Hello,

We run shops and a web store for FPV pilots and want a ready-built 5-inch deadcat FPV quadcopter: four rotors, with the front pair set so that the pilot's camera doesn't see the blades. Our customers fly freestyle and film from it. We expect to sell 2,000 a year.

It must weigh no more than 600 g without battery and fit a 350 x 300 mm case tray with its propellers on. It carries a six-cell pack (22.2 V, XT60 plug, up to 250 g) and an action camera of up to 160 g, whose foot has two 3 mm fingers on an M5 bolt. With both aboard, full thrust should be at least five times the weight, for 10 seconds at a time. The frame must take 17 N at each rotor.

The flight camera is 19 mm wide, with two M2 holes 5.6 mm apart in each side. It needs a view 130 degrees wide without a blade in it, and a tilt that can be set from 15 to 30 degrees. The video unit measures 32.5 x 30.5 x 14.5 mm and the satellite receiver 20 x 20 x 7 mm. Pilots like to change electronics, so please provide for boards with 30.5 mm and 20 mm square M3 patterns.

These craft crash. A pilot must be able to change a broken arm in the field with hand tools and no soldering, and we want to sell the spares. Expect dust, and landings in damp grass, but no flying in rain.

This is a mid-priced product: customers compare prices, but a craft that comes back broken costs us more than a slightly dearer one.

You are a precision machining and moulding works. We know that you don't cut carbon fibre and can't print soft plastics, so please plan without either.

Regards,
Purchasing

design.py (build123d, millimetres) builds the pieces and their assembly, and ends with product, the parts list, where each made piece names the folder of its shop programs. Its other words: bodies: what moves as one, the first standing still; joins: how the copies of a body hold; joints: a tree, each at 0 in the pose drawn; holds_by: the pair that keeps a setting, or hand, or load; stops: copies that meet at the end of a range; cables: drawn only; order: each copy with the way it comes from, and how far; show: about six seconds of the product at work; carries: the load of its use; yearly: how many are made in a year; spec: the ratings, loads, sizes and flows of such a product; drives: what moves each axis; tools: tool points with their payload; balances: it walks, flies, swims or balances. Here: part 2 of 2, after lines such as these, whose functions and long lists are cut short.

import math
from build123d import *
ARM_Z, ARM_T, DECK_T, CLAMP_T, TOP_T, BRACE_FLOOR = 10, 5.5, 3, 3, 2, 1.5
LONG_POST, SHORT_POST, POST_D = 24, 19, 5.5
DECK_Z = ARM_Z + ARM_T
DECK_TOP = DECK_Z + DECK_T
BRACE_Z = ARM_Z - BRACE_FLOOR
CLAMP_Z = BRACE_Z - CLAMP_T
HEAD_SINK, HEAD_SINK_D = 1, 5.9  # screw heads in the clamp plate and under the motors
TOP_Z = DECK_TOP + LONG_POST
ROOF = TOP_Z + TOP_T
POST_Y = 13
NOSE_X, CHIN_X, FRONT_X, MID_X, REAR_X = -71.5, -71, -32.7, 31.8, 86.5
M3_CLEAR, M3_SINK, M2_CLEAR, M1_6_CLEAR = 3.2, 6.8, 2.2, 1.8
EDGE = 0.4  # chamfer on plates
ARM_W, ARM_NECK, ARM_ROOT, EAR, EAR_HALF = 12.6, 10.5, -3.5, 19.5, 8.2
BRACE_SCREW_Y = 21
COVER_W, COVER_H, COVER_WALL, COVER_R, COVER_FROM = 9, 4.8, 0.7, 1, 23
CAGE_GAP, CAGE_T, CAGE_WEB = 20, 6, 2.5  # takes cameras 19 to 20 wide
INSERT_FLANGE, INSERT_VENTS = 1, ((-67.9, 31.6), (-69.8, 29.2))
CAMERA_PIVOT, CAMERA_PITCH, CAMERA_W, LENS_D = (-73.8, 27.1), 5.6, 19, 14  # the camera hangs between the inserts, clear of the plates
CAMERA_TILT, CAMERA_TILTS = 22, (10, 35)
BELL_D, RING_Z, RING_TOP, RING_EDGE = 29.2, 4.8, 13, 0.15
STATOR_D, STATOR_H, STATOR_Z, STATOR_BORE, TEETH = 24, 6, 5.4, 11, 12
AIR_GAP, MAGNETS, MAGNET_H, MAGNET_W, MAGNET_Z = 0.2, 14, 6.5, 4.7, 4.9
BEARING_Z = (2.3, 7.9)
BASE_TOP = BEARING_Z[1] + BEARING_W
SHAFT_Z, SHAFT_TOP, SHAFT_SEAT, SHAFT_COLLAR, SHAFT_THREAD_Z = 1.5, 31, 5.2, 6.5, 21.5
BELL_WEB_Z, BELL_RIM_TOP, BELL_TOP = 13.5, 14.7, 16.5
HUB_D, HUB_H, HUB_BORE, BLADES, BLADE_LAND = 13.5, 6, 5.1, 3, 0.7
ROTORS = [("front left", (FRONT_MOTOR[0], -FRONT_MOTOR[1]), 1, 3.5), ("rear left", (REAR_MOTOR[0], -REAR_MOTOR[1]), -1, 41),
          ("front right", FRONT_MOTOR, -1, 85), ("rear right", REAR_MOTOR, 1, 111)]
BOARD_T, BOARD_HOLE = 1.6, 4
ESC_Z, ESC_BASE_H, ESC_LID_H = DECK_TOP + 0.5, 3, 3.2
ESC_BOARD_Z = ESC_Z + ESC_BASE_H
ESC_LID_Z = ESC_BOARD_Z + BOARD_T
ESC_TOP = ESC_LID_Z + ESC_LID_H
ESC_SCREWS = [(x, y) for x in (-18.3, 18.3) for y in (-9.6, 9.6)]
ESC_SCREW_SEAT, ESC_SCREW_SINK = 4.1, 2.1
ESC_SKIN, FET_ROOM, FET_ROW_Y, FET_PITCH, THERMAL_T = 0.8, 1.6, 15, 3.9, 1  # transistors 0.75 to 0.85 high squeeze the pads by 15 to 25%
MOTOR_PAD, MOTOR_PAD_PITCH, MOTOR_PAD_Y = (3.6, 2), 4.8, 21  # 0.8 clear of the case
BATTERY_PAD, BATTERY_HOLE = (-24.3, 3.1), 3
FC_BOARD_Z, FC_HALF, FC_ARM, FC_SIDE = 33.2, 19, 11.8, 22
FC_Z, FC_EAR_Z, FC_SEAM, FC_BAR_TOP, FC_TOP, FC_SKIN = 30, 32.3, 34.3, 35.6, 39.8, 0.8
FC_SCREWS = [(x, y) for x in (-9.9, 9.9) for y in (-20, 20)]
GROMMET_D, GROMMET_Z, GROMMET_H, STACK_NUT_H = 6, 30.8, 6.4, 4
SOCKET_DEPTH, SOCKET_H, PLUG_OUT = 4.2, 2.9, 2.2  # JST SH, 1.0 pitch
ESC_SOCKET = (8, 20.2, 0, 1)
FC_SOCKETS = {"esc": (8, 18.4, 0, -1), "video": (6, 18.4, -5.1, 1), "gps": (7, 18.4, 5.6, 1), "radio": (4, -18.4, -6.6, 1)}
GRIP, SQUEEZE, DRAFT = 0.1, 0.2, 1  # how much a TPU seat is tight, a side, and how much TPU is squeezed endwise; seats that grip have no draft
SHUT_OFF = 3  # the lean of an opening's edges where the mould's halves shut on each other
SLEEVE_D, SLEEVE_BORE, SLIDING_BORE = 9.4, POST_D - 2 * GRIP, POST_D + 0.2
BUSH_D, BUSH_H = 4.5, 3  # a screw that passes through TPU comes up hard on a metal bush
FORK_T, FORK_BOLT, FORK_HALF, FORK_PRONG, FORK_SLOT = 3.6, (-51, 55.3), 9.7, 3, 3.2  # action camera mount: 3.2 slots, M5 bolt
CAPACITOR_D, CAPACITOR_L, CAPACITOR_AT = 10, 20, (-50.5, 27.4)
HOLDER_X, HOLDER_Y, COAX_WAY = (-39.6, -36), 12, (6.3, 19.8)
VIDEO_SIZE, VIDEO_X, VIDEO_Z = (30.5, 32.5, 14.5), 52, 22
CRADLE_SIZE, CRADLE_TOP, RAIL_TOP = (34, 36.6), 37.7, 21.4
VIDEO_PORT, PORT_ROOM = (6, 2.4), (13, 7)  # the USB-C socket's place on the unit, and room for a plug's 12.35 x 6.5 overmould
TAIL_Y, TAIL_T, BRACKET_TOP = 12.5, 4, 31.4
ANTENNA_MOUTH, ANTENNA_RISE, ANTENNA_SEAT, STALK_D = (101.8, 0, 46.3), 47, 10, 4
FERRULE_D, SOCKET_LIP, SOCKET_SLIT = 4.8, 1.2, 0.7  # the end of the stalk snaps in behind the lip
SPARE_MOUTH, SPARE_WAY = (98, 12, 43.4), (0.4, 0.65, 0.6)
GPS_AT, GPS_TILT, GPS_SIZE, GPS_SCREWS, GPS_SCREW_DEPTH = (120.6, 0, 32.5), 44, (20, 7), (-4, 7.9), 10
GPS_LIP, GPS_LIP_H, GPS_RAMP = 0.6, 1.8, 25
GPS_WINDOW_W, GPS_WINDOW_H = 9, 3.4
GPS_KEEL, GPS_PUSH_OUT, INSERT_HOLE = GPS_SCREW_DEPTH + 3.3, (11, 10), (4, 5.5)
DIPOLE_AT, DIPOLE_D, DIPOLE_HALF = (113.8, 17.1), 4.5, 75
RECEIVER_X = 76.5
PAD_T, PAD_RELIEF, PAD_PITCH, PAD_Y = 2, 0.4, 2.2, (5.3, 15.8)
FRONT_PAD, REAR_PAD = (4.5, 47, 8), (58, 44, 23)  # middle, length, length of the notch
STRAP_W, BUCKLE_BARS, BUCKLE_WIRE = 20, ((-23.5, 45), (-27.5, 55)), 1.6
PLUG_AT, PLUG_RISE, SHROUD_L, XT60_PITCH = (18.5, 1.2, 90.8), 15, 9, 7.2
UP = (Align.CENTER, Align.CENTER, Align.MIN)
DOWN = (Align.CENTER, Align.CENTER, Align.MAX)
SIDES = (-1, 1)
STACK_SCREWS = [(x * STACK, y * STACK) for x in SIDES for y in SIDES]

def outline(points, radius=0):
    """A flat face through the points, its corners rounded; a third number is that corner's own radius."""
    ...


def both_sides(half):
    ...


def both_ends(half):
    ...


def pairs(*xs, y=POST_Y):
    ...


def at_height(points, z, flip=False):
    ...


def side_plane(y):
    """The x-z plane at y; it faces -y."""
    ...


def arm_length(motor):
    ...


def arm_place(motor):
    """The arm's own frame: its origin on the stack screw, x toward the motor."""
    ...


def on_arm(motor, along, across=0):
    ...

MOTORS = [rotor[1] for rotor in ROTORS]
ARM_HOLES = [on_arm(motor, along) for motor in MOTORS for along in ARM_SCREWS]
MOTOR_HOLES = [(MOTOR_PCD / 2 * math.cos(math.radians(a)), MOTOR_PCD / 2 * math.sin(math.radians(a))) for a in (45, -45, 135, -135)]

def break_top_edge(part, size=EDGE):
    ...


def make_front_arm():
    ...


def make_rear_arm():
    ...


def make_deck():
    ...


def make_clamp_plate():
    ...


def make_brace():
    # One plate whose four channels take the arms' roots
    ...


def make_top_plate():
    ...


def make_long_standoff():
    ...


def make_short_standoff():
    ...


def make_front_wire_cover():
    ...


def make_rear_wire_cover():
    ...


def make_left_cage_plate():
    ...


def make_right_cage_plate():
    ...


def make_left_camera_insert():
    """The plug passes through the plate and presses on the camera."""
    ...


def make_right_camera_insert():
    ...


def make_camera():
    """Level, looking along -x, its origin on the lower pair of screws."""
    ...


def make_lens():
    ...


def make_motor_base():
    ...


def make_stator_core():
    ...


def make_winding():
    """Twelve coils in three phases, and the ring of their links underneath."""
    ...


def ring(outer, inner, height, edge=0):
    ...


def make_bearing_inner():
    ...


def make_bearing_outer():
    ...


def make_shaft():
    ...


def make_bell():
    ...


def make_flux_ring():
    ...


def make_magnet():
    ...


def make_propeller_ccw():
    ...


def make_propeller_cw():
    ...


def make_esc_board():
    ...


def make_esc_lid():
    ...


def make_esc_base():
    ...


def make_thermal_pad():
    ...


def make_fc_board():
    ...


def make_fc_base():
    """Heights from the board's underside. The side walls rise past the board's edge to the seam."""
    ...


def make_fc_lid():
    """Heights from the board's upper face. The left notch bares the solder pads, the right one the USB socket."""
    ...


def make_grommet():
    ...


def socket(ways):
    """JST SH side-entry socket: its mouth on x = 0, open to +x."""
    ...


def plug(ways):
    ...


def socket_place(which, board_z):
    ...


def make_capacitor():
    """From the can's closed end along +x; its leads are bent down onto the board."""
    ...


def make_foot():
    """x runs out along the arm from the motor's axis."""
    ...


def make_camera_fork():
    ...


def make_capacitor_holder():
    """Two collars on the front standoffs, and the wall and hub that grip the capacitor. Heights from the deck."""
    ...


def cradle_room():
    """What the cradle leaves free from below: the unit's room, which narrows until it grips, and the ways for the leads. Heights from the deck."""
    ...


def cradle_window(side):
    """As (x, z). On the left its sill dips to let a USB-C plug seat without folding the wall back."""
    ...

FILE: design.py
def post_windows():
    """They bare the fronts of the two middle standoffs."""
    with BuildPart() as windows:
        for side in SIDES:
            with BuildSketch(side_plane(side * (POST_Y + 3))):
                add(outline([(MID_X - 30, 5.5), (MID_X, 5.5, 2), (MID_X, 19.5, 2), (MID_X - 30, 19.5)]))
            extrude(amount=5, both=True)
    return windows.part


def make_video_cradle():
    """Heights from the deck. The video unit goes in from below, past the two ribs that then carry it."""
    seat, top, wall = VIDEO_Z - DECK_TOP, CRADLE_TOP - DECK_TOP, VIDEO_SIZE[1] / 2
    with BuildPart() as part:
        with BuildSketch():
            with Locations((VIDEO_X, 0)):
                RectangleRounded(*CRADLE_SIZE, 2)
        extrude(amount=top, taper=DRAFT / 2)
        break_top_edge(part, 0.8)
        with Locations(*pairs(MID_X)):
            Cone(SLEEVE_D / 2 + 0.1, SLEEVE_D / 2 - 0.15, LONG_POST + SQUEEZE, align=UP)
        for side in SIDES:
            with BuildSketch():
                add(outline([(x, side * y, r) for x, y, r in ((66, 9.6, 0), (REAR_X - 2, 9.6, 0), (REAR_X + 4.6, 8, 3), (REAR_X + 4.6, 18.1, 3), (66, 18.1, 0))]))
            extrude(amount=RAIL_TOP - DECK_TOP, taper=DRAFT)
        add(cradle_room(), mode=Mode.SUBTRACT)
        for side, x in ((-1, VIDEO_X - 6.5), (1, VIDEO_X)):  # the left rib stands clear of the USB plug
            with BuildSketch(Plane.YZ.offset(x)):
                add(outline([(side * (wall + 0.2), 0.6), (side * (wall + 0.2), seat), (side * (wall - 0.8), seat), (side * (wall - 0.8), seat - 0.6)]))
            extrude(amount=5, both=True)
            extrude(side_plane(0) * cradle_window(side), amount=-side * CRADLE_SIZE[1], mode=Mode.SUBTRACT)
        with BuildSketch():
            with Locations((VIDEO_X, 0)):
                RectangleRounded(21.6, 25, 1)
        extrude(amount=top, mode=Mode.SUBTRACT)
        add(post_windows(), mode=Mode.SUBTRACT)
        with Locations(*pairs(MID_X, REAR_X)):
            Hole(SLEEVE_BORE / 2)
    return part.part


def make_video_unit():
    length, width, height = VIDEO_SIZE
    with BuildPart() as part:
        with BuildSketch():
            RectangleRounded(length, width, 2.5)
        extrude(amount=height)
        break_top_edge(part, 1.5)
        with BuildSketch(side_plane(-width / 2)):
            with Locations(VIDEO_PORT):
                SlotOverall(8.6, 2.8)  # USB-C
            with Locations((1.8, 6.7)):
                SlotOverall(12.4, 1.2)  # memory card
            with Locations((1.4, 5.3)):
                Circle(0.35)  # status lamp
        extrude(amount=-5, mode=Mode.SUBTRACT)
        with BuildSketch(side_plane(-width / 2)):
            with Locations(*[(-8.4 + 2.4 * k, 9.4) for k in range(8)], *[(-8.4 + 2.4 * k, 3.6) for k in range(3)]):
                SlotOverall(3.8, 0.8, rotation=-45)
            with Locations(VIDEO_PORT):  # the seam round the socket's shell
                SlotOverall(9.6, 3.8)
                SlotOverall(9.2, 3.4, mode=Mode.SUBTRACT)
        extrude(amount=-0.6, mode=Mode.SUBTRACT)
    return part.part


def antenna_plane():
    """On the mouth of the antenna's socket, z along the stalk."""
    return Plane(ANTENNA_MOUTH, x_dir=(0, 1, 0), z_dir=(math.cos(math.radians(ANTENNA_RISE)), 0, math.sin(math.radians(ANTENNA_RISE))))


def make_antenna_mount():
    spares = [Plane((SPARE_MOUTH[0], side * SPARE_MOUTH[1], SPARE_MOUTH[2]), z_dir=(SPARE_WAY[0], side * SPARE_WAY[1], SPARE_WAY[2])) for side in SIDES]
    with BuildPart() as part:
        with BuildSketch(Plane.XY.offset(BRACKET_TOP)):
            add(outline(both_sides([(88.5, 5, 4), (REAR_X - 2, POST_Y - 2), (REAR_X + 2, POST_Y + 2), (REAR_X + 6, TAIL_Y - 0.3), (100, 11, 2)])))
        extrude(amount=8.5)
        with Locations(*[(x, y, BRACKET_TOP) for x, y in pairs(REAR_X)]):
            Cylinder(SLEEVE_D / 2, TOP_Z - BRACKET_TOP, align=UP)
        with Locations(antenna_plane()):
            Cylinder(3.8, ANTENNA_SEAT + 1, align=DOWN)
        with Locations(*spares):
            Cylinder(4.7, 8, align=DOWN)
            Cylinder(2.7, 7, align=DOWN, mode=Mode.SUBTRACT)
        with Locations(antenna_plane()):
            Cylinder(STALK_D / 2 + 0.05, ANTENNA_SEAT, align=DOWN, mode=Mode.SUBTRACT)
            with Locations((0, 0, -SOCKET_LIP)):
                Cylinder(FERRULE_D / 2 + 0.1, ANTENNA_SEAT - SOCKET_LIP, align=DOWN, mode=Mode.SUBTRACT)
            Box(1.4, 10, ANTENNA_SEAT, align=(Align.CENTER, Align.MAX, Align.MAX), mode=Mode.SUBTRACT)  # takes the lead
            with PolarLocations(STALK_D / 2 + 1, 4):
                Box(3, SOCKET_SLIT, ANTENNA_SEAT - 2, align=DOWN, mode=Mode.SUBTRACT)
            Cylinder(1.6, 3 * ANTENNA_SEAT, align=DOWN, mode=Mode.SUBTRACT)
        with Locations(*pairs(REAR_X)):
            Hole(SLIDING_BORE / 2, depth=ROOF)
    return part.part


def make_video_antenna():
    with BuildPart() as part:
        with BuildSketch(Plane.XZ):
            add(outline([(0, -ANTENNA_SEAT), (STALK_D / 2, -ANTENNA_SEAT), (FERRULE_D / 2, 1.2 - ANTENNA_SEAT), (FERRULE_D / 2, -SOCKET_LIP - 0.4), (STALK_D / 2, -SOCKET_LIP),
                         (STALK_D / 2, 28), (3, 28.6), (3, 31.4), (8.6, 31.4, 1.2), (8.3, 49, 1.2), (0, 49.4)]))
        revolve(axis=Axis.Z)
        with Locations((-8.6, 0, 46.5), (8.6, 0, 46.5)):
            Box(1.6, 2.2, 6, mode=Mode.SUBTRACT)
    return part.part


def gps_place():
    """The middle of the satellite module's upper face."""
    return Pos(*GPS_AT) * Rot(Y=GPS_TILT)


GPS_SCREW_AT = [((gps_place() * Pos(u, 0, -GPS_SCREW_DEPTH)).position.X, (gps_place() * Pos(u, 0, -GPS_SCREW_DEPTH)).position.Z) for u in GPS_SCREWS]


def make_left_tail_bracket():
    """Its sleeve grips the standoff, and is squeezed between cradle and antenna mount when the top plate is screwed down."""
    face = -TAIL_Y - TAIL_T
    with BuildPart() as part:
        with BuildSketch(side_plane(-TAIL_Y)):
            add(outline([(REAR_X, RAIL_TOP), (115.6, RAIL_TOP), (116.2, 16.4), (122.9, 16.4), (122.9, 24), (115.4, 34.2), (105, 34.2), (102.6, BRACKET_TOP), (99, BRACKET_TOP), (97.6, 33),
                         (94.2, 33), (93, BRACKET_TOP), (REAR_X, BRACKET_TOP)]))
        extrude(amount=TAIL_T, taper=DRAFT)
        chamfer(part.faces().sort_by(Axis.Y)[0].edges(), EDGE)
        with BuildSketch(side_plane(-TAIL_Y)):
            add(outline([(98.2, RAIL_TOP + 0.5), (104.5, 13.4), (118.8, 13.4), (122.8, 16.5), (122.8, RAIL_TOP + 0.5)]))
        extrude(amount=TAIL_T - 1, taper=DRAFT)
        with Locations((REAR_X, -POST_Y, RAIL_TOP)):
            Cylinder(SLEEVE_D / 2, BRACKET_TOP - RAIL_TOP + SQUEEZE, align=UP)
        with BuildSketch(side_plane(face)):
            with Locations((97.2, 26)):
                RectangleRounded(12, 4.6, 1.2)
        extrude(amount=-1.5, taper=25, mode=Mode.SUBTRACT)
        with BuildSketch(side_plane(face)):
            with Locations(*GPS_SCREW_AT):
                Circle(M3_CLEAR / 2)
            with Locations(DIPOLE_AT):
                Circle(DIPOLE_D / 2 - 2 * GRIP)  # squeezes the rubber sleeve
            with Locations((106.9, 18)):
                Circle(1.5)
        extrude(amount=-TAIL_T, mode=Mode.SUBTRACT)
        with Locations((REAR_X, -POST_Y)):
            Hole(SLEEVE_BORE / 2, depth=ROOF)
    return part.part


def make_right_tail_bracket():
    return mirror(make_left_tail_bracket(), Plane.XZ)


def gps_room():
    """The module's pocket, and the window under it through which a finger pushes it out."""
    size, depth = GPS_SIZE
    with BuildPart() as room:
        with BuildSketch():
            RectangleRounded(size, size, 1)
        extrude(amount=-depth)
        with BuildSketch():
            with Locations((sum(GPS_SCREWS) / 2, 0)):
                RectangleRounded(*GPS_PUSH_OUT, 2)
        extrude(amount=-2 * depth, taper=DRAFT)
    return room.part


def gps_window():
    """The opening for the module's lead, in the pocket's front wall and open below."""
    size, depth = GPS_SIZE
    with BuildPart() as window:
        with BuildSketch(Plane.XY.offset(GPS_WINDOW_H - depth)):
            with Locations((-size / 2, 0)):
                Rectangle(4, GPS_WINDOW_W, align=(Align.MAX, Align.CENTER))
        extrude(amount=-depth, taper=-SHUT_OFF)
    return window.part


def make_gps_holder():
    size, depth = GPS_SIZE
    lip, land = size / 2 - GPS_LIP, 0.3
    with BuildPart() as part:
        with BuildSketch():
            RectangleRounded(size + 6, 2 * TAIL_Y, 1.5)
        extrude(amount=-depth - 1.2)
        with BuildSketch(side_plane(0)):
            add(outline([(GPS_SCREWS[0] - 6, -depth), (GPS_SCREWS[0] - 3.4, -GPS_KEEL, 2), (GPS_SCREWS[1] + 3.4, -GPS_KEEL, 2), (GPS_SCREWS[1] + 4.6, -depth)]))
        extrude(amount=TAIL_Y, both=True)
        with BuildSketch(side_plane(0)):  # draft on the ends; the sides bear on the brackets
            add(outline(both_ends([(-size / 2 - 3, 0), (-size / 2 - 2.7, -2 * depth)])))
        extrude(amount=TAIL_Y, both=True, mode=Mode.INTERSECT)
        add(gps_room(), mode=Mode.SUBTRACT)
        for turn, length in ((0, 11), (180, 11), (-90, 9)):  # the lips that hold the module, which about 25 N presses in
            with BuildSketch(Plane.YZ.rotated((0, 0, turn))):
                add(outline([(lip, 0), (TAIL_Y, 0), (TAIL_Y - 0.1, GPS_LIP_H), (lip + (GPS_LIP_H - land) * math.tan(math.radians(GPS_RAMP)), GPS_LIP_H), (lip, land)]))
            extrude(amount=length / 2, both=True)
        add(gps_window(), mode=Mode.SUBTRACT)
        with Locations(*[(u, side * (TAIL_Y - INSERT_HOLE[1] / 2), -GPS_SCREW_DEPTH) for u in GPS_SCREWS for side in SIDES]):
            Cylinder(INSERT_HOLE[0] / 2, INSERT_HOLE[1], rotation=(90, 0, 0), mode=Mode.SUBTRACT)
    return part.part


def make_gps_module():
    size, depth = GPS_SIZE
    with BuildPart() as part:
        with BuildSketch():
            RectangleRounded(size, size, 2)
        extrude(amount=-5)
        with Locations((0, 0, -5)):
            Box(size - 3, size - 3, depth - 5, align=DOWN)
        with Locations((-2, 0)):
            Cylinder(1.4, 0.3, align=DOWN, mode=Mode.SUBTRACT)
    return part.part


def make_dipole():
    with BuildPart() as part:
        with BuildSketch(Plane.XZ):
            half = [(DIPOLE_D / 2, 18.5), (0.8, 22), (0.8, DIPOLE_HALF - 7), (1.3, DIPOLE_HALF - 6.5), (1.3, DIPOLE_HALF, 0.8), (0, DIPOLE_HALF)]
            add(outline(both_sides(half)))
        revolve(axis=Axis.Z)
    return part.part


def make_receiver():
    with BuildPart() as part:
        Box(11, 18, 3.2, align=UP)
        fillet(part.edges().filter_by(Axis.Y), 1)
    return part.part


# ---- Battery deck


def battery_pad(length, notch):
    """Its straight inner edge, with the notch, lies on y = 0."""
    wide, end = PAD_Y[1] - PAD_Y[0], length / 2
    half = [(-notch / 2, 2.3), (-notch / 2 - 2.3, 0), (-end, 0), (-end, 3.4), (-end + 5.4, wide)]
    shape = outline(both_ends(half), 0.6)
    rows = [(k * PAD_PITCH + row % 2 * PAD_PITCH / 2, 1.1 + row * PAD_PITCH * 0.54) for row in range(8) for k in range(-12, 12)]
    studs = [(x, y) for x, y in rows if y < wide - 0.8 and abs(x) < end - 1.2 - max(y - 3, 0) * 0.76 and (y > 3.2 or abs(x) > notch / 2 + 3.6 - y)]
    with BuildPart() as stud:
        with BuildSketch():
            add(outline([(-0.9, 0), (0, -0.9), (0.9, 0), (0, 0.9)]))
        extrude(amount=PAD_RELIEF, taper=30)
    with BuildPart() as part:
        extrude(shape, amount=PAD_T - PAD_RELIEF)
        with Locations(*[(x, y, PAD_T - PAD_RELIEF) for x, y in studs]):
            add(stud.part)
    return part.part


def make_front_pad():
    return battery_pad(*FRONT_PAD[1:])


def make_rear_pad():
    return battery_pad(*REAR_PAD[1:])


def make_buckle():
    span = math.dist(*BUCKLE_BARS)
    with BuildPart() as part:
        with BuildSketch(Plane.YZ):
            with Locations((span / 2, 0)):
                Circle(BUCKLE_WIRE / 2)
        with BuildSketch(mode=Mode.PRIVATE) as loop:
            RectangleRounded(STRAP_W + 4.4, span, 2)
        sweep(path=loop.sketch.wire())
    return part.part


def buckle_place():
    (y0, z0), (y1, z1) = BUCKLE_BARS
    return Pos(0, (y0 + y1) / 2, (z0 + z1) / 2) * Rot(X=math.degrees(math.atan2(z1 - z0, y1 - y0)))


def make_strap():
    edge = [(-26.8, 43.6, 2), (-25, 48.4, 2), (-20.6, 47, 2), (-19, TOP_Z, 1), (18.4, TOP_Z, 2), (18.4, 50), (11.5, 68), (6, 80.5), (0, 82.6), (-7, 79.5), (-17, 71.5), (-24.5, 63), (-24.4, 52.6, 2), (-30.4, 51.8, 2),
            (-29.6, 64.6), (-19.5, 74.5), (-9, 82.6), (0.2, 86), (8.4, 83), (14.6, 69), (22.4, 55), (28, 40, 0), (26.6, 39.5, 0), (21, 54), (17.6, 58, 0), (20.2, 50.4), (20.2, TOP_Z - 1.6, 3), (-22, TOP_Z - 1.6, 3)]
    knee = BUCKLE_BARS[1][1] + 3
    with BuildPart() as part:
        for x, stretch in ((-STRAP_W, 0.88), (STRAP_W, 1.25)):
            with BuildSketch(Plane.YZ.offset(x)):
                add(outline([(p[0], p[1] + max(p[1] - knee, 0) * (stretch - 1), *p[2:]) for p in edge], 8))
        loft(ruled=True)
        with BuildSketch(side_plane(0)):
            half = STRAP_W / 2
            add(outline([(-half, 30), (half, 30), (half, knee, 20), (half - 8, 95), (-half - 7, 95), (-half, knee, 20)]))
        extrude(amount=40, both=True, mode=Mode.INTERSECT)
        with Locations(*[(0, y, z) for y, z in BUCKLE_BARS]):
            Cylinder(BUCKLE_WIRE / 2, 2 * STRAP_W, rotation=(0, 90, 0), mode=Mode.SUBTRACT)
    return part.part


def xt60_seam():
    """The shroud's share of the plug, seen from above: a tongue runs forward on each broad face."""
    with BuildPart() as share:
        with BuildSketch():
            add(outline(both_sides([(-1, 10), (SHROUD_L - 1.2, 10), (SHROUD_L - 1.2, 5.4, 3), (SHROUD_L + 0.8, 2, 3)])))
        extrude(amount=6, both=True)
    return share.part


def xt60_neck():
    with BuildPart() as neck:
        with BuildSketch(Plane.YZ):
            RectangleRounded(13.6, 7.4, 2.6)
        with BuildSketch(Plane.YZ.offset(SHROUD_L + 1)):
            RectangleRounded(15.6, 8.4, 2)
        loft()
    return neck.part


def make_xt60():
    """XT60 male plug along +x, from the shroud's rear face; its bevelled side is minus."""
    key = [(7.8, -4.1), (-5, -4.1), (-7.8, -1.6), (-7.8, 1.6), (-5, 4.1), (7.8, 4.1)]
    with BuildPart() as part:
        add(xt60_neck())
        with BuildSketch(Plane.YZ.offset(SHROUD_L + 1)):
            add(outline(key, 0.6))
        extrude(amount=15)
        with BuildSketch(Plane.YZ.offset(SHROUD_L + 1)):  # the rib that the fingers pull on
            RectangleRounded(17, 8.8, 2)
        extrude(amount=1.2)
        add(xt60_seam(), mode=Mode.SUBTRACT)
        with BuildSketch(Plane.YZ.offset(SHROUD_L + 16)):
            add(outline([(y * 0.9, z * 0.8) for y, z in key], 0.3))
            with GridLocations(XT60_PITCH, 0, 2, 1):
                Circle(1.75, mode=Mode.SUBTRACT)
        extrude(amount=-8, mode=Mode.SUBTRACT)
    return part.part


def make_xt60_shroud():
    with BuildPart() as part:
        add(xt60_neck())
        add(xt60_seam(), mode=Mode.INTERSECT)
        with Locations(*[(x, 0, side * 4.6) for x in (2.4, 4.2, 6) for side in SIDES]):  # grooves for the fingers
            Box(0.8, 8, 2, mode=Mode.SUBTRACT)
    return part.part


# ---- Standard parts


def screw(d, length, head, key):
    """head: its outline as (radius, z) from the shank outward and up; key: the socket's size."""
    top = head[-1][1]
    with BuildPart() as part:
        with BuildSketch(Plane.XZ):
            add(outline([(0, -length), (0.38 * d, -length), (d / 2, 0.12 * d - length), *head, (0, top)]))
        revolve(axis=Axis.Z)
        with BuildSketch(Plane.XY.offset(top)):
            RegularPolygon(key / 2, 6, major_radius=False)
        extrude(amount=-0.4 * d, mode=Mode.SUBTRACT)
    return part.part


def button_screw(d, length):
    r, high, key = {2.5: (2.35, 1.4, 1.5), 3: (2.85, 1.65, 2)}[d]
    return screw(d, length, [(d / 2, 0), (r, 0), (r, 0.3), (0.8 * r, 0.75 * high, 3), (0.48 * r, high)], key)


def cap_screw(d, length):
    r = {1.6: 1.5, 2: 1.9}[d]
    return screw(d, length, [(d / 2, 0), (r, 0), (r, 0.9 * d), (r - 0.15, d)], 1.5)


def sunk_screw(length):
    return screw(3, length, [(1.5, -1.86), (3.36, 0)], 2)


def nut(d, flats, height, collar=0, flange=0):
    with BuildPart() as part:
        with BuildSketch():
            RegularPolygon(flats / 2, 6, major_radius=False)
        extrude(amount=height)
        with BuildSketch(Plane.XZ):
            add(outline([(0, 0), (0.5 * flats, 0), (0.6 * flats, 0.06 * flats), (0.6 * flats, height - 0.06 * flats), (0.5 * flats, height), (0, height)]))
        revolve(axis=Axis.Z, mode=Mode.INTERSECT)
        if flange:
            with BuildSketch(Plane.XZ):
                add(outline([(0, 0), (flange / 2, 0), (flange / 2, 0.7), (0.48 * flats, 1.5), (0.48 * flats, height + collar, 0.8), (0, height + collar)]))
            revolve(axis=Axis.Z)
        Hole(d / 2)
    return part.part


def make_heat_insert():
    with BuildPart() as part:
        Cylinder(2, 4, align=DOWN)
        Hole(1.5)
    return part.part


def make_o_ring():
    with BuildPart() as part:
        Torus(2.5, 0.5)
    return part.part


def motor_place(motor, z=0):
    """The fixed half of a motor: z from the arm's upper face, x out along the arm."""
    return Pos(0, 0, DECK_Z + z) * arm_place(motor) * Pos(arm_length(motor), 0)


def rotor_places(z=0, hand=None):
    return [Pos(*at, DECK_Z + z) * Rot(Z=angle) for _, at, turn, angle in ROTORS if hand in (None, turn)]


def copies(piece, places):
    return [place * piece for place in places]


def from_side(x, y, z):
    """A screw or insert that goes in from that side, its bearing face at y."""
    return Pos(x, y, z) * Rot(X=90 if y < 0 else -90)


CAMERA_PLACE = Pos(CAMERA_PIVOT[0], 0, CAMERA_PIVOT[1]) * Rot(Y=CAMERA_TILT)
CAMERA_SCREWS = [CAMERA_PLACE * from_side(0, side * (CAGE_GAP / 2 + CAGE_WEB + INSERT_FLANGE - SQUEEZE), z) for side in SIDES for z in (0, CAMERA_PITCH)]
PLUG_PLACE = Pos(*PLUG_AT) * Rot(Z=-8) * Rot(Y=-PLUG_RISE) * Rot(X=-15)
SOCKETS = {ways: [socket_place(s, z) for s, z in [(ESC_SOCKET, ESC_BOARD_Z), *[(s, FC_BOARD_Z) for s in FC_SOCKETS.values()]] if s[0] == ways] for ways in (8, 7, 6, 4)}
THERMAL_PADS = [Pos(0, side * FET_ROW_Y, z) for z in (ESC_BOARD_Z - FET_ROOM, ESC_LID_Z + FET_ROOM - THERMAL_T) for side in SIDES]

if __name__ == "__main__":
    front, rear = MOTORS[0::2], MOTORS[1::2]
    assembly = Compound(children=[
        Pos(0, 0, DECK_Z) * make_deck(),  # Deck-1
        Pos(0, 0, BRACE_Z) * make_brace(),  # Centre brace-1
        Pos(0, 0, CLAMP_Z) * make_clamp_plate(),  # Clamp plate-1
        Pos(0, 0, TOP_Z) * make_top_plate(),  # Top plate-1
        *copies(make_front_arm(), [Pos(0, 0, ARM_Z) * arm_place(m) for m in front]),  # Front arm
        *copies(make_rear_arm(), [Pos(0, 0, ARM_Z) * arm_place(m) for m in rear]),  # Rear arm
        *copies(button_screw(3, 12), at_height(ARM_HOLES, CLAMP_Z + HEAD_SINK, True)),  # Arm screw
        *copies(sunk_screw(8), at_height(pairs(0, y=BRACE_SCREW_Y), DECK_TOP)),  # Brace screw
        *copies(make_short_standoff(), at_height(pairs(FRONT_X), DECK_TOP)),  # Short standoff
        *copies(make_long_standoff(), at_height(pairs(MID_X, REAR_X), DECK_TOP)),  # Long standoff
        *copies(button_screw(3, 8), at_height(pairs(FRONT_X, MID_X, REAR_X), DECK_Z, True)),  # Deck screw
        *copies(button_screw(3, 6), at_height(pairs(CHIN_X), DECK_Z, True)),  # Chin screw
        *copies(sunk_screw(8), at_height(pairs(MID_X, REAR_X), ROOF)),  # Top screw
        *copies(make_front_wire_cover(), [arm_place(m) * Pos(COVER_FROM, 0, DECK_Z + COVER_H / 2) for m in front]),  # Front wire cover
        *copies(make_rear_wire_cover(), [arm_place(m) * Pos(COVER_FROM + 3, 0, DECK_Z + COVER_H / 2) for m in rear]),  # Rear wire cover
        *copies(make_foot(), [motor_place(m, -DECK_Z) for m in MOTORS]),  # Foot
        *copies(button_screw(3, 12), [motor_place(m) * p for m in MOTORS for p in at_height(MOTOR_HOLES[:2], -ARM_T - BUSH_H, True)]),  # Foot screw
        *copies(ring(BUSH_D, M3_CLEAR, BUSH_H), [*[motor_place(m) * p for m in MOTORS for p in at_height(MOTOR_HOLES[:2], -ARM_T - BUSH_H)], *at_height(pairs(NOSE_X, FRONT_X), ROOF)]),  # Bush
        *copies(button_screw(3, 8), [motor_place(m) * p for m in MOTORS for p in at_height(MOTOR_HOLES[2:], HEAD_SINK - ARM_T, True)]),  # Motor screw
        *copies(make_motor_base(), [motor_place(m) for m in MOTORS]),  # Motor base
        *copies(make_stator_core(), [motor_place(m, STATOR_Z) for m in MOTORS]),  # Stator core

        *copies(make_winding(), [motor_place(m, STATOR_Z) for m in MOTORS]),  # Winding
        *copies(make_bearing_outer(), [motor_place(m, z) for m in MOTORS for z in BEARING_Z]),  # Bearing outer ring
        *copies(make_bearing_inner(), [motor_place(m, z) for m in MOTORS for z in BEARING_Z]),  # Bearing inner ring
        *copies(make_shaft(), rotor_places()),  # Motor shaft
        *copies(make_bell(), rotor_places()),  # Bell
        *copies(make_flux_ring(), rotor_places(RING_Z)),  # Flux ring
        *copies(make_magnet(), [p * Rot(Z=k * 360 / MAGNETS) for p in rotor_places(MAGNET_Z) for k in range(MAGNETS)]),  # Magnet
        *copies(make_o_ring(), rotor_places((SHAFT_Z + BEARING_Z[0]) / 2)),  # Preload ring
        *copies(ring(6, 2.7, 0.5), rotor_places(SHAFT_Z - 0.5)),  # Shaft washer
        *copies(button_screw(2.5, 4), [p * Rot(X=180) for p in rotor_places(SHAFT_Z - 0.5)]),  # Shaft screw
        *copies(make_propeller_ccw(), rotor_places(BELL_TOP, 1)),  # Propeller CCW
        *copies(make_propeller_cw(), rotor_places(BELL_TOP, -1)),  # Propeller CW
        *copies(nut(5, 8, 4.4, 1.8, 11.6), rotor_places(BELL_TOP + HUB_H)),  # Propeller nut
        *copies(button_screw(3, 35), at_height(STACK_SCREWS, CLAMP_Z + HEAD_SINK, True)),  # Stack screw
        *copies(ring(GROMMET_D, 3, ESC_Z - DECK_TOP), at_height(STACK_SCREWS, DECK_TOP)),  # Stack washer
        Pos(0, 0, ESC_BOARD_Z) * Rot(X=180) * make_esc_base(),  # ESC base-1
        Pos(0, 0, ESC_BOARD_Z) * make_esc_board(),  # ESC board-1
        Pos(0, 0, ESC_LID_Z) * make_esc_lid(),  # ESC lid-1
        *copies(make_thermal_pad(), THERMAL_PADS),  # Thermal pad
        *copies(cap_screw(2, 5), at_height(ESC_SCREWS, ESC_Z + ESC_SCREW_SINK, True)),  # ESC screw
        *copies(ring(GROMMET_D, M3_CLEAR, GROMMET_Z - ESC_TOP), at_height(STACK_SCREWS, ESC_TOP)),  # Stack spacer
        *copies(make_grommet(), at_height(STACK_SCREWS, GROMMET_Z)),  # Grommet
        Pos(0, 0, FC_BOARD_Z) * make_fc_base(),  # FC base-1
        Pos(0, 0, FC_BOARD_Z) * make_fc_board(),  # FC board-1
        Pos(0, 0, FC_BOARD_Z + BOARD_T) * make_fc_lid(),  # FC lid-1
        *copies(cap_screw(1.6, 5), at_height(FC_SCREWS, FC_EAR_Z, True)),  # FC screw
        *copies(nut(3, 5.5, STACK_NUT_H), at_height(STACK_SCREWS, GROMMET_Z + GROMMET_H - SQUEEZE)),  # Stack nut
        *copies(socket(8), SOCKETS[8]),  # Socket 8
        *copies(socket(7), SOCKETS[7]),  # Socket 7
        *copies(socket(6), SOCKETS[6]),  # Socket 6
        *copies(socket(4), SOCKETS[4]),  # Socket 4
        *copies(plug(8), SOCKETS[8]),  # Plug 8
        *copies(plug(7), SOCKETS[7]),  # Plug 7
        *copies(plug(6), SOCKETS[6]),  # Plug 6
        *copies(plug(4), SOCKETS[4]),  # Plug 4
        Pos(0, 0, DECK_TOP) * make_capacitor_holder(),  # Capacitor holder-1
        Pos(CAPACITOR_AT[0], 0, CAPACITOR_AT[1]) * make_capacitor(),  # Capacitor-1
        make_left_cage_plate(),  # Left cage plate-1
        make_right_cage_plate(),  # Right cage plate-1
        make_left_camera_insert(),  # Left camera insert-1
        make_right_camera_insert(),  # Right camera insert-1
        CAMERA_PLACE * make_camera(),  # Camera-1
        CAMERA_PLACE * Pos(-9.6, 0, CAMERA_PITCH / 2) * Rot(Y=-90) * make_lens(),  # Camera lens-1
        *copies(cap_screw(2, 6), CAMERA_SCREWS),  # Camera screw
        Pos(0, 0, ROOF) * make_camera_fork(),  # Camera fork-1
        *copies(button_screw(3, 10), at_height(pairs(NOSE_X), ROOF + BUSH_H)),  # Nose screw
        *copies(button_screw(3, 16), at_height(pairs(FRONT_X), ROOF + BUSH_H)),  # Fork screw
        Pos(0, 0, DECK_TOP) * make_video_cradle(),  # Video cradle-1
        Pos(VIDEO_X, 0, VIDEO_Z) * make_video_unit(),  # Video unit-1
        Pos(RECEIVER_X, 0, DECK_TOP) * make_receiver(),  # Receiver-1
        make_antenna_mount(),  # Antenna mount-1
        antenna_plane().location * make_video_antenna(),  # Video antenna-1
        make_left_tail_bracket(),  # Left tail bracket-1
        make_right_tail_bracket(),  # Right tail bracket-1
        gps_place() * make_gps_holder(),  # GPS holder-1
        gps_place() * make_gps_module(),  # GPS module-1
        *copies(make_heat_insert(), [from_side(x, side * TAIL_Y, z) for side in SIDES for x, z in GPS_SCREW_AT]),  # Tail insert
        *copies(button_screw(3, 8), [from_side(x, side * (TAIL_Y + TAIL_T), z) for side in SIDES for x, z in GPS_SCREW_AT]),  # Tail screw
        Pos(DIPOLE_AT[0], 0, DIPOLE_AT[1]) * Rot(X=90) * make_dipole(),  # Receiver antenna-1
        *copies(make_front_pad(), [Pos(FRONT_PAD[0], side * PAD_Y[0], ROOF) * Rot(Z=90 - 90 * side) for side in SIDES]),  # Front battery pad
        *copies(make_rear_pad(), [Pos(REAR_PAD[0], side * PAD_Y[0], ROOF) * Rot(Z=90 - 90 * side) for side in SIDES]),  # Rear battery pad
        make_strap(),  # Strap-1
        buckle_place() * make_buckle(),  # Strap buckle-1
        PLUG_PLACE * make_xt60(),  # Battery plug-1
        PLUG_PLACE * make_xt60_shroud(),  # Battery plug shroud-1
    ])


# ---- The product

CARBON, GREY, BLACK, TEAL, SMOKE = "#1d1e21 plastic", "#4a515b anodised", "#17181b anodised", "#2fe3ee plastic", "#6b717a plastic"


def made(name, material, finish, **more):
    return {name: {"folder": name.lower().replace(" ", "_"), "material": material, "finish": finish, **more}}


def bought(name, what, finish, material=None, grams=None, **more):
    return {name: {"bought": what, "finish": finish, **({"material": material} if material else {}), **({"grams": grams} if grams else {}), **more}}


def tapped(d, pitch, start, end, male=False):
    return {"male": male, "d": d, "pitch": pitch, "from": list(start), "to": list(end)}


def named(piece, *numbers):
    return [f"{piece}-{n}" for n in numbers]


def several(piece, count, first=1):
    return named(piece, *range(first, first + count))


def put(copies, way=None, travel=30, **more):
    copies = [copies] if isinstance(copies, str) else copies
    return {"put": copies, **({"from": list(way), "travel": travel} if way else {}), **more}


ABOVE, BELOW, LEFT, RIGHT, AHEAD, BEHIND = (0, 0, 1), (0, 0, -1), (0, -1, 0), (0, 1, 0), (-1, 0, 0), (1, 0, 0)
ARMS = ["Front arm-1", "Rear arm-1", "Front arm-2", "Rear arm-2"]
COVERS = ["Front wire cover-1", "Rear wire cover-1", "Front wire cover-2", "Rear wire cover-2"]
PROPELLERS = ["Propeller CCW-1", "Propeller CW-1", "Propeller CW-2", "Propeller CCW-2"]
BOARD_OF = {"Socket 8-1": "ESC board-1", "Socket 8-2": "FC board-1", "Socket 7-1": "FC board-1", "Socket 6-1": "FC board-1", "Socket 4-1": "FC board-1"}
OUTWARD = [tuple((arm_place(m) * Pos(1, 0)).position - arm_place(m).position) for m in MOTORS]


def rotor_copies(n):
    return [f"{piece}-{n}" for piece in ("Motor shaft", "Bell", "Flux ring", "Preload ring", "Shaft washer", "Shaft screw", "Propeller nut")] + [
        PROPELLERS[n - 1], *several("Bearing inner ring", 2, 2 * n - 1), *several("Magnet", MAGNETS, MAGNETS * (n - 1) + 1)]


def motor_joins(n):
    return [[f"Stator core-{n}", f"Motor base-{n}", "glue"],
            [f"Winding-{n}", f"Stator core-{n}", "tie"],
            [f"Motor shaft-{n}", f"Bell-{n}", "press"],
            [f"Flux ring-{n}", f"Bell-{n}", "press"],
            [f"Flux ring-{n}", f"Bell-{n}", "glue"],
            *[[bush, f"Foot-{n}", "press"] for bush in several("Bush", 2, 2 * n - 1)],
            *[[ring_, f"Motor base-{n}", "press"] for ring_ in several("Bearing outer ring", 2, 2 * n - 1)],
            *[[magnet, f"{piece}-{n}", "glue"] for magnet in several("Magnet", MAGNETS, MAGNETS * (n - 1) + 1) for piece in ("Flux ring", "Bell")],
            [f"Shaft screw-{n}", f"Motor shaft-{n}", "glue"],  # removable thread lock
            *[[screw_, f"Motor base-{n}", "glue"] for piece in ("Foot screw", "Motor screw") for screw_ in several(piece, 2, 2 * n - 1)],  # removable thread lock
            [COVERS[n - 1], ARMS[n - 1], "glue"]]  # adhesive tape


def motor_steps(n):
    lower, upper = ([f"Bearing outer ring-{k}", f"Bearing inner ring-{k}"] for k in (2 * n - 1, 2 * n))
    return [{"group": f"stator {n}", "steps": [put(f"Stator core-{n}"), put(f"Winding-{n}", in_place="wound")]},
            {"group": f"rotor {n}", "steps": [put(f"Bell-{n}"), put(f"Motor shaft-{n}", BELOW), put(f"Flux ring-{n}", BELOW),
                                              put(several("Magnet", MAGNETS, MAGNETS * (n - 1) + 1), BELOW)]},  # once cured, balanced to G6.3 (0.04 g mm) with putty between the magnets
            {"group": f"motor {n}", "steps": [put(f"Motor base-{n}"), put(lower, BELOW), put(upper, ABOVE), put(f"@stator {n}", ABOVE), put(f"@rotor {n}", ABOVE),
                                              put(f"Preload ring-{n}", BELOW), put(f"Shaft washer-{n}", BELOW), put(f"Shaft screw-{n}", BELOW)]},
            {"group": f"foot {n}", "steps": [put(f"Foot-{n}"), put(several("Bush", 2, 2 * n - 1), BELOW)]},
            put(f"@foot {n}", OUTWARD[n - 1]), put(f"@motor {n}", ABOVE)]


def cable(d, finish, points, first="frame"):
    """A lead through the points, which runs midway between the way in and the way out at each."""
    spots = [Vector(*p) for p in points]
    ways = [((spots[min(k + 1, len(spots) - 1)] - p).normalized() if k < len(spots) - 1 else Vector()) + ((p - spots[k - 1]).normalized() if k else Vector()) for k, p in enumerate(spots)]
    return {"d": d, "finish": finish, "through": [["frame" if k else first, [round(v, 2) for v in p], [round(v, 3) for v in way.normalized()]] for k, (p, way) in enumerate(zip(spots, ways))]}


def phase_wire(motor, k):
    """From pad k (0 is nearest the middle) over the deck's ear and through the cover to the winding."""
    sx, sy = (math.copysign(1, v) for v in motor)
    across, length, pad = (1 - k) * 2 * sx * sy, arm_length(motor), (k + 0.5) * MOTOR_PAD_PITCH
    high, over, low = ESC_LID_Z + 1, DECK_TOP + 1.4, DECK_Z + 2.5
    bow = (sx * (pad + 7.5), sy * (27.4 - 1.8 * k), high - 0.6) if sx > 0 else (sx * (pad + 6.5 - 0.9 * k), sy * (27 - 1.2 * k), high - 0.8)
    return cable(1.7, "black rubber", [(sx * pad, sy * (MOTOR_PAD_Y + 0.2), high), (sx * (pad + 1.8 + 0.3 * k), sy * (MOTOR_PAD_Y + 2.2 - 0.2 * k), high), bow, (*on_arm(motor, EAR - 0.5, across), over),
                                       (*on_arm(motor, EAR + 6.5, across), low), (*on_arm(motor, EAR + 14, across), low - 0.2), (*on_arm(motor, length - 24, across), low - 0.2),
                                       (*on_arm(motor, length - 16, across), low),
                                       (*on_arm(motor, length - 8.8, across * 0.9), DECK_Z + STATOR_Z - 1.9)])


def solder_joint(motor, k):
    """The tinned end of a phase wire on its pad."""
    x, y = math.copysign((k + 0.5) * MOTOR_PAD_PITCH, motor[0]), math.copysign(MOTOR_PAD_Y + 0.2, motor[1])
    return cable(2.4, "tin", [(x + side * 1.1, y, ESC_LID_Z + 1) for side in SIDES])


def battery_lead(side, finish):
    end = PLUG_PLACE * Pos(0, side * XT60_PITCH / 2)
    return cable(4.2, finish, [(BATTERY_PAD[0], side * BATTERY_PAD[1], ESC_LID_Z + 0.3), (-26.4, side * 2.7, 33), (-27.8, side * 2.3, 44), (-26.4, side * 2.3, 55), (-21.6, side * 2.3, 65.5), (-14, side * 2.2, 72.4),
                               (-3, side * 2.2, 76.8), (5.4, side * 2.6 + 1.2, 81.8), tuple((end * Pos(-5, 0, -1.1)).position), tuple(end.position)])


def wire_ends(which, board_z):
    """Where the wires leave a plug."""
    ways = which[0]
    return sorted(tuple((socket_place(which, board_z) * Pos(PLUG_OUT, k - (ways - 1) / 2, SOCKET_H / 2)).position) for k in range(ways))


def harness(which, colours, way):
    """Wires side by side from a socket of the flight controller along the points of the way; a spare cavity of the plug stays empty."""
    ends, middle = sorted(wire_ends(which, FC_BOARD_Z), key=lambda p: p[1]), (len(colours) - 1) / 2
    return [cable(0.8, f"{colour} plastic", [end, *[(x, y + (k - middle) * 0.9, z) for x, y, z in way]]) for k, (end, colour) in enumerate(zip(ends, colours))]


GPS_PORT = tuple((gps_place() * Pos(-GPS_SIZE[0] / 2, 0, -4.6)).position)
COAX_START = tuple((CAMERA_PLACE * Pos(6, 3, CAMERA_PITCH / 2 - 3)).position)
VIDEO_FRONT, VIDEO_REAR = (VIDEO_X + side * VIDEO_SIZE[0] / 2 for side in SIDES)

product = {
    "name": "5-inch deadcat FPV quadcopter",
    "yearly": 2000,
    "pieces": {
        **{k: v for name in ("Deck", "Clamp plate", "Front arm", "Rear arm") for k, v in made(name, "aluminium 7075-T6", BLACK).items()},
        **made("Top plate", "phenolic laminate", CARBON),
        **{k: v for name in ("Centre brace", "ESC base", "ESC lid", "FC base", "FC lid") for k, v in made(name, "aluminium 6061-T6", GREY).items()},
        **{k: v for name in ("Left cage plate", "Right cage plate", "Short standoff", "Long standoff") for k, v in made(name, "aluminium 7075-T6", GREY).items()},
        **{k: v for name in ("Foot", "Camera fork", "Left camera insert", "Right camera insert", "Capacitor holder", "Video cradle", "Left tail bracket", "Right tail bracket", "GPS holder")
           for k, v in made(name, "TPU", TEAL).items()},
        **made("Antenna mount", "PA12", TEAL),  # TPU
        **made("Front wire cover", "PC", "#2b2a2c plastic"),
        **made("Rear wire cover", "PC", "#2b2a2c plastic"),
        **made("Motor base", "aluminium 7075-T6", BLACK),
        **made("Bell", "aluminium 7075-T6", BLACK),
        **made("Flux ring", "mild steel S235", "#17181b paint"),
        **made("Motor shaft", "stainless steel 420", "stainless steel"),
        **made("Propeller CCW", "PC", SMOKE),
        **made("Propeller CW", "PC", SMOKE),
        **made("ESC board", "FR4", "black plastic"),
        **made("FC board", "FR4", "black plastic"),
        **made("Thermal pad", "silicone", "grey plastic"),  # ceramic-filled silicone of 6 W/m K
        **made("Front battery pad", "rubber", "black rubber"),
        **made("Rear battery pad", "rubber", "black rubber"),
        **bought("Stator core", "stator 2406, 12 teeth, 0.2 mm silicon steel laminations, epoxy coated", "#27352c paint", "electrical steel M270-35A", 9.4),
        **bought("Winding", "motor winding of enamelled copper wire, three phases, 1850 rpm/V, 25.2 V 55 A peak", "copper", "copper", 4.6),
        **bought("Magnet", "arc magnet N52H 6.5 x 4.7 x 1.1", "nickel", "steel", 0.25),
        **bought("Bearing outer ring", "BEARING 684", "steel"),
        **bought("Bearing inner ring", "BEARING 684", "steel"),
        **bought("Preload ring", "ORING 4x1", "black rubber"),
        **bought("Shaft washer", "ISO7089 M2.5", "steel"),
        **bought("Shaft screw", "ISO7380 M2.5x4", "steel"),
        **bought("Propeller nut", "flanged lock nut M5, aluminium, nylon insert", BLACK, "aluminium 7075-T6", 0.7, threads=[tapped(5, 0.8, (0, 0, 0), (0, 0, 6.2))]),
        **bought("Bush", "round spacer 3.2 x 4.5 x 3", "aluminium", "aluminium 6061-T6"),
        **bought("Arm screw", "ISO7380 M3x12", "stainless steel"),
        **bought("Brace screw", "ISO10642 M3x8", "blackened steel"),
        **bought("Deck screw", "ISO7380 M3x8", "stainless steel"),
        **bought("Chin screw", "ISO7380 M3x6", "stainless steel"),
        **bought("Top screw", "ISO10642 M3x8", "stainless steel"),
        **bought("Foot screw", "ISO7380 M3x12", "blackened steel"),
        **bought("Motor screw", "ISO7380 M3x8", "blackened steel"),
        **bought("Stack screw", "ISO7380 M3x35", "blackened steel"),
        **bought("Nose screw", "ISO7380 M3x10", "stainless steel"),
        **bought("Fork screw", "ISO7380 M3x16", "stainless steel"),
        **bought("Tail screw", "ISO7380 M3x8", "blackened steel"),
        **bought("Camera screw", "ISO4762 M2x6", "blackened steel"),
        **bought("ESC screw", "ISO4762 M2x5", "steel"),
        **bought("FC screw", "ISO4762 M1.6x5", "stainless steel"),
        **bought("Stack nut", "hexagon spacer M3 x 4, tapped through, 5.5 across flats", BLACK, "aluminium 6061-T6", 0.2, threads=[tapped(3, 0.5, (0, 0, 0), (0, 0, STACK_NUT_H))]),
        **bought("Tail insert", "INSERT M3x4", "brass"),
        **bought("Stack washer", "silicone washer 3 x 6 x 0.5", "black rubber", "silicone", 0.02),
        **bought("Stack spacer", "nylon spacer 3.2 x 6 x 4", "black plastic", "PA6", 0.05),
        **bought("Grommet", "silicone damping grommet M3 for a 4 mm hole", "black rubber", "silicone", 0.2),
        **{k: v for ways in SOCKETS for k, v in {**bought(f"Socket {ways}", f"JST SH socket SM0{ways}B-SRSS-TB", "white plastic", "PA6", 0.15),
                                                   **bought(f"Plug {ways}", f"JST SH plug SHR-0{ways}V-S", "white plastic", "PA6", 0.1)}.items()},
        **bought("Capacitor", "electrolytic capacitor 680 uF 35 V, 10 x 20", "#1c2a3c plastic", "aluminium", 2.6),
        **bought("Camera", "digital HD flight camera, 19 wide", "black plastic", "ABS", 7.5,
                 threads=[tapped(2, 0.4, (0, side * CAMERA_W / 2, z), (0, side * (CAMERA_W / 2 - 3.5), z)) for side in SIDES for z in (0, CAMERA_PITCH)]),
        **bought("Camera lens", "digital HD flight camera, 19 wide", "#07080a paint", "glass", 0.8),
        **bought("Video unit", "digital HD video transmitter 7.4 to 26.4 V 10 W, 32.5 x 30.5 x 14.5", BLACK, "aluminium", 28),
        **bought("Video antenna", "5.8 GHz video antenna on a stalk", "black plastic", "ABS", 3),
        **bought("Receiver", "radio receiver module 5 V 0.1 A, sleeved", "black plastic", "FR4", 1.5),
        **bought("Receiver antenna", "T dipole antenna 150 long", "black rubber", "TPE", 3.4),
        **bought("GPS module", "satellite receiver module 5 V 50 mA with ceramic patch, 20 x 20", "#e6dfe2 plastic", "ceramic", 8),
        **bought("Strap", "battery strap 20 x 250, webbing with hook and loop, steel buckle", "#26272b fabric", "fabric", 5),
        **bought("Strap buckle", "battery strap 20 x 250, webbing with hook and loop, steel buckle", "chrome", "steel", 1.3),
        **bought("Battery plug", "XT60H male plug 60 A with shroud", "#ffc800 plastic", "PA6", 3.6),
        **bought("Battery plug shroud", "XT60H male plug 60 A with shroud", "#5b5f68 plastic", "PA6", 0.6),
    },
    "bodies": {"frame": ["Deck-1"], **{f"{name} rotor": rotor_copies(n) for n, (name, *_) in enumerate(ROTORS, 1)}, "camera": ["Camera-1", "Camera lens-1", *several("Camera screw", 4)]},
    "joins": [
        *[join for n in (1, 2, 3, 4) for join in motor_joins(n)],
        *[[insert, "GPS holder-1", "press"] for insert in several("Tail insert", 4)],  # set in hot
        *[[pad, "Top plate-1", "glue"] for pad in several("Front battery pad", 2) + several("Rear battery pad", 2)],
        *[[pad, shell, "glue"] for pad, shell in zip(several("Thermal pad", 4), ["ESC base-1"] * 2 + ["ESC lid-1"] * 2)],
        *[[socket_, board, "solder"] for socket_, board in BOARD_OF.items()],
        *[[socket_.replace("Socket", "Plug"), socket_, "press"] for socket_ in BOARD_OF],
        ["Left camera insert-1", "Left cage plate-1", "press"],
        ["Right camera insert-1", "Right cage plate-1", "press"],
        *[[pivot, "Camera-1", "glue"] for pivot in named("Camera screw", 1, 3)],  # removable thread lock on the pivots; the screws in the slots clamp the tilt
        *[[bush, "Camera fork-1", "press"] for bush in several("Bush", 4, 9)],
        *[["Capacitor holder-1", post, "press"] for post in several("Short standoff", 2)],
        *[["Video cradle-1", post, "press"] for post in several("Long standoff", 4)],
        ["Left tail bracket-1", "Long standoff-3", "press"],
        ["Right tail bracket-1", "Long standoff-4", "press"],
        ["Capacitor-1", "Capacitor holder-1", "press"],
        ["Capacitor-1", "ESC board-1", "solder"],
        ["Video unit-1", "Video cradle-1", "snap"],
        ["GPS module-1", "GPS holder-1", "snap"],
        ["Video antenna-1", "Antenna mount-1", "snap"],
        ["Receiver antenna-1", "Left tail bracket-1", "press"],
        ["Receiver antenna-1", "Right tail bracket-1", "press"],
        ["Strap-1", "Top plate-1", "rests"],  # buckled round the plate, and drawn tight once a pack lies in it
        ["Receiver-1", "Deck-1", "glue"],  # foam tape
        *[[f"Stack nut-{n}", f"Stack screw-{n}", "glue"] for n in (1, 2, 3, 4)],  # removable thread lock
    ],
    "joints": [
        *[{"name": f"{name} rotor", "type": "hinge", "on": "frame", "moves": f"{name} rotor", "at": [*at, DECK_Z + BASE_TOP], "axis": [0, 0, hand]} for name, at, hand, _ in ROTORS],
        {"name": "camera tilt", "type": "hinge", "on": "frame", "moves": "camera", "at": [CAMERA_PIVOT[0], 0, CAMERA_PIVOT[1]], "axis": [0, 1, 0],
         "range": [tilt - CAMERA_TILT for tilt in CAMERA_TILTS], "holds_by": ["Camera screw-2", "Left camera insert-1"]},
    ],
    "stops": [{"joint": "camera tilt", "at": tilt - CAMERA_TILT, "between": ["Camera screw-2", "Left camera insert-1"]} for tilt in CAMERA_TILTS],
    # 1850 rpm/V is 5.2 mN m/A: 0.2 N m at 40 A, 0.28 at the controller's 55 A; about 30,000 rpm and 16 N with the propeller on
    "drives": [{"joint": f"{name} rotor", "by": [f"Stator core-{n}", f"Flux ring-{n}"], "rated": 0.2, "peak": 0.28, "speed": 180000, "brake": False} for n, (name, *_) in enumerate(ROTORS, 1)],
    "tools": [{"on": "Camera fork-1", "at": [FORK_BOLT[0], 0, FORK_BOLT[1]], "payload_kg": 0.16}, {"on": "Top plate-1", "at": [MID_X, 0, ROOF + PAD_T], "payload_kg": 0.25}],
    "balances": True,
    # Supply rails
    #   Battery, 22.2 V (25.2 V full), 20 A cruising, 60 A without end, 160 A and at most 220 A for 10 s: six-cell pack, XT60 plug,
    #     two 12 AWG leads, pads of the ESC board. The capacitor lies across the pads, and four suppressors clamp from 29 V, under the transistors' 40 V.
    #   3.3 V 0.1 A, from a converter on the ESC board: the four motor controllers, each of which makes its own 12 V for the gates.
    #   9 V 2 A, from a converter on the FC board: the video unit, by the six-way lead; the video unit feeds the camera through its coaxial lead.
    #   5 V 2 A, from a converter on the FC board: receiver (four-way lead) and satellite module (seven-way). 3.3 V 0.3 A from that: processor, inertial sensor, barometer and log memory.
    # Each motor: its own 55 A bridge on the ESC board, by three 20 AWG wires. It has no brake or encoder: the bridge brakes it, and comparators time its back-EMF against a star point.
    # The eight-way lead brings battery voltage, current and telemetry to the FC board, and the four throttle signals back.
    # Stop: the radio's arming switch, or loss of the link, stops the four signals; pulling the XT60 plug isolates.
    # As on all such craft there is no fuse, which could drop it in flight: the ESC cuts its pulses short at 230 A, and the flight controller watches current and voltage and after 10 s cuts the pack's current back to 60 A.
    "cables": [
        *[phase_wire(motor, k) for motor in MOTORS for k in range(3)],
        *[solder_joint(motor, k) for motor in MOTORS for k in range(3)],
        battery_lead(1, "#ff7a00 rubber"),
        battery_lead(-1, "black rubber"),
        *[cable(0.8, f"{colour} plastic", [a, (24.4, a[1], 25.1), (26.6, a[1], 26.4), (27, a[1], 28.8), (25.6, a[1], 31), (23, a[1], 31.7), b]) for a, b, colour in
          zip(wire_ends(ESC_SOCKET, ESC_BOARD_Z), wire_ends(FC_SOCKETS["esc"], FC_BOARD_Z), ("red", "black", "white", "white", "white", "white", "yellow", "green"))],
        *harness(FC_SOCKETS["video"], ("red", "black", "white", "grey", "brown", "yellow"), [(25, -5, 35.4), (30, -4.6, 28), (33, -4.6, 25.2), (VIDEO_FRONT, -4.6, 24.6)]),
        *harness(FC_SOCKETS["gps"], ("red", "black", "yellow", "green", "blue", "white"),
                 [(26, 4, 35.4), (31.5, 3, 24.6), (35, 3, 21), (40, 3, 20.2), (50, 3, 20.2), (62, 2.4, 20.2), (67, 2, 20.9), (72, 1.5, 22.9), (84, 0, 25), (96, 0, 27), (101.6, 0, 30.4),
                  (102, 0, 35), (102.8, 0, 38.2), (105.6, 0, 39.4), (108.2, 0, 38), GPS_PORT]),
        *harness(FC_SOCKETS["radio"], ("blue", "yellow", "red", "black"),
                 [(-23.4, -7.4, 35.4), (-25.2, -8, 32.4), (-23.6, -8.2, 29.4), (-20, -8, 28.4), (-12, -8, 28.4), (12, -7.4, 28.4), (20, -7.4, 28.4), (28, -6.6, 22.6), (33, -5.4, 20.2),
                  (39, -5, 19.6), (60, -5, 19.6), (RECEIVER_X - 5.5, -5, 19.6)]),
        cable(1.6, "black rubber", [COAX_START, (-58, 5.4, 22), (-48, *COAX_WAY), (-41, *COAX_WAY), (-34, *COAX_WAY), (-30.6, 7.8, 21.8), (-27.4, 9.4, 25.6), (-22, 9.2, 28.3), (-14, 8.8, 28.4),
                                    (14, 8.6, 28.4), (21, 8.4, 28.4), (28, 7.6, 29.8), (33, 6.9, 31.4), (VIDEO_FRONT, 6.6, 32)], "camera"),
        cable(1.2, "black rubber", [(VIDEO_REAR, -5, 34), (73, -5, 32), (80, -3, 28.6), (86.5, 0, 30), tuple((antenna_plane().location * Pos(0, 0, -ANTENNA_SEAT - 6)).position),
                                    tuple((antenna_plane().location * Pos(0, 0, -ANTENNA_SEAT)).position)]),
        cable(1.2, "black rubber", [(RECEIVER_X + 5.5, 3, 19.2), (92, 2, 19.4), (103, 0, 18), (DIPOLE_AT[0] - DIPOLE_D / 2, 0, DIPOLE_AT[1])]),
    ],
    "order": [
        put("Deck-1"),
        {"group": "cross", "steps": [put("Centre brace-1"), put(ARMS, ABOVE)]},
        put("@cross", BELOW),
        put(several("Brace screw", 2), ABOVE),
        put("Clamp plate-1", BELOW),
        put(several("Arm screw", 8), BELOW),
        put(several("Short standoff", 2) + several("Long standoff", 4), ABOVE),
        put(several("Deck screw", 6), BELOW),
        *[step for n in (1, 2, 3, 4) for step in motor_steps(n)],
        put(several("Foot screw", 8) + several("Motor screw", 8), BELOW),
        put(COVERS, ABOVE),  # slid over the motor's wires first
        put(several("Stack screw", 4), BELOW, 45),
        put(several("Stack washer", 4), ABOVE),
        {"group": "ESC lid", "steps": [put("ESC lid-1"), put(named("Thermal pad", 3, 4), BELOW)]},
        {"group": "ESC", "steps": [put("ESC base-1"), put(named("Thermal pad", 1, 2), ABOVE), put("ESC board-1", ABOVE), put("Socket 8-1", ABOVE), put("@ESC lid", ABOVE), put(several("ESC screw", 4), BELOW)]},
        put("@ESC", ABOVE),
        put(several("Stack spacer", 4), ABOVE),
        {"group": "FC", "steps": [put("FC board-1"), put("Socket 8-2", BELOW), put(["Socket 7-1", "Socket 6-1", "Socket 4-1"], ABOVE), put("FC base-1", BELOW), put("FC lid-1", ABOVE),
                                  put(several("FC screw", 4), BELOW), put(several("Grommet", 4), ABOVE)]},
        put("@FC", ABOVE),
        put(several("Stack nut", 4), ABOVE),
        put(["Plug 8-1", "Plug 8-2", "Plug 7-1", "Plug 6-1"], BEHIND, 4),
        put("Plug 4-1", AHEAD, 4),
        {"group": "capacitor", "steps": [put("Capacitor holder-1"), put("Capacitor-1", BEHIND)]},
        put("@capacitor", ABOVE),
        put("Receiver-1", ABOVE),
        {"group": "video", "steps": [put("Video cradle-1"), put("Video unit-1", BELOW)]},
        put("@video", ABOVE),
        {"group": "tail", "steps": [put("GPS holder-1"), put(named("Tail insert", 1, 2), LEFT), put(named("Tail insert", 3, 4), RIGHT),
                                    put("GPS module-1", (math.sin(math.radians(GPS_TILT)), 0, math.cos(math.radians(GPS_TILT)))), put("Left tail bracket-1", LEFT), put("Receiver antenna-1", RIGHT, 100),
                                    put("Right tail bracket-1", RIGHT, 80), put(named("Tail screw", 1, 2), LEFT), put(named("Tail screw", 3, 4), RIGHT)]},
        put("@tail", ABOVE, 40),
        {"group": "antenna", "steps": [put("Antenna mount-1"), put("Video antenna-1", tuple(antenna_plane().z_dir))]},
        put("@antenna", ABOVE),
        {"group": "cage", "steps": [put("Left cage plate-1"), put("Left camera insert-1", LEFT), put(["Camera-1", "Camera lens-1"], RIGHT), put("Right cage plate-1", RIGHT), put("Right camera insert-1", RIGHT),
                                    put(named("Camera screw", 1, 2), LEFT), put(named("Camera screw", 3, 4), RIGHT)]},
        put("@cage", ABOVE, 40),
        put(several("Chin screw", 2), BELOW),
        put("Top plate-1", ABOVE),
        put(several("Top screw", 4), ABOVE),
        {"group": "fork", "steps": [put("Camera fork-1"), put(several("Bush", 4, 9), ABOVE)]},
        put("@fork", ABOVE),
        put(several("Nose screw", 2) + several("Fork screw", 2), ABOVE),
        put(several("Front battery pad", 2) + several("Rear battery pad", 2), ABOVE),
        put(["Strap-1", "Strap buckle-1"], in_place="threaded"),
        put(["Battery plug-1", "Battery plug shroud-1"], ABOVE),  # soldered on with the ESC, then passed through the top plate
        put(PROPELLERS, ABOVE),
        put(several("Propeller nut", 4), ABOVE),
    ],
    "show": [
        {"move": {"camera tilt": CAMERA_TILTS[0] - CAMERA_TILT}, "seconds": 0.6},
        {"move": {"camera tilt": CAMERA_TILTS[1] - CAMERA_TILT}, "seconds": 0.9},
        {"move": {f"{name} rotor": 360 for name, *_ in ROTORS}, "seconds": 1.5},
        {"move": {f"{name} rotor": 3240 for name, *_ in ROTORS}, "seconds": 3, "steady": True},
    ],
    "carries": [{"on": several("Front battery pad", 2) + several("Rear battery pad", 2), "newtons": 20}],  # a 250 g pack at full throttle, 8 g
    "spec": {"grams": 570, "volts": 22.2, "loads": [{"on": f"Motor base-{n}", "newtons": 17, "way": [0, 0, 1]} for n in (1, 2, 3, 4)]},
}
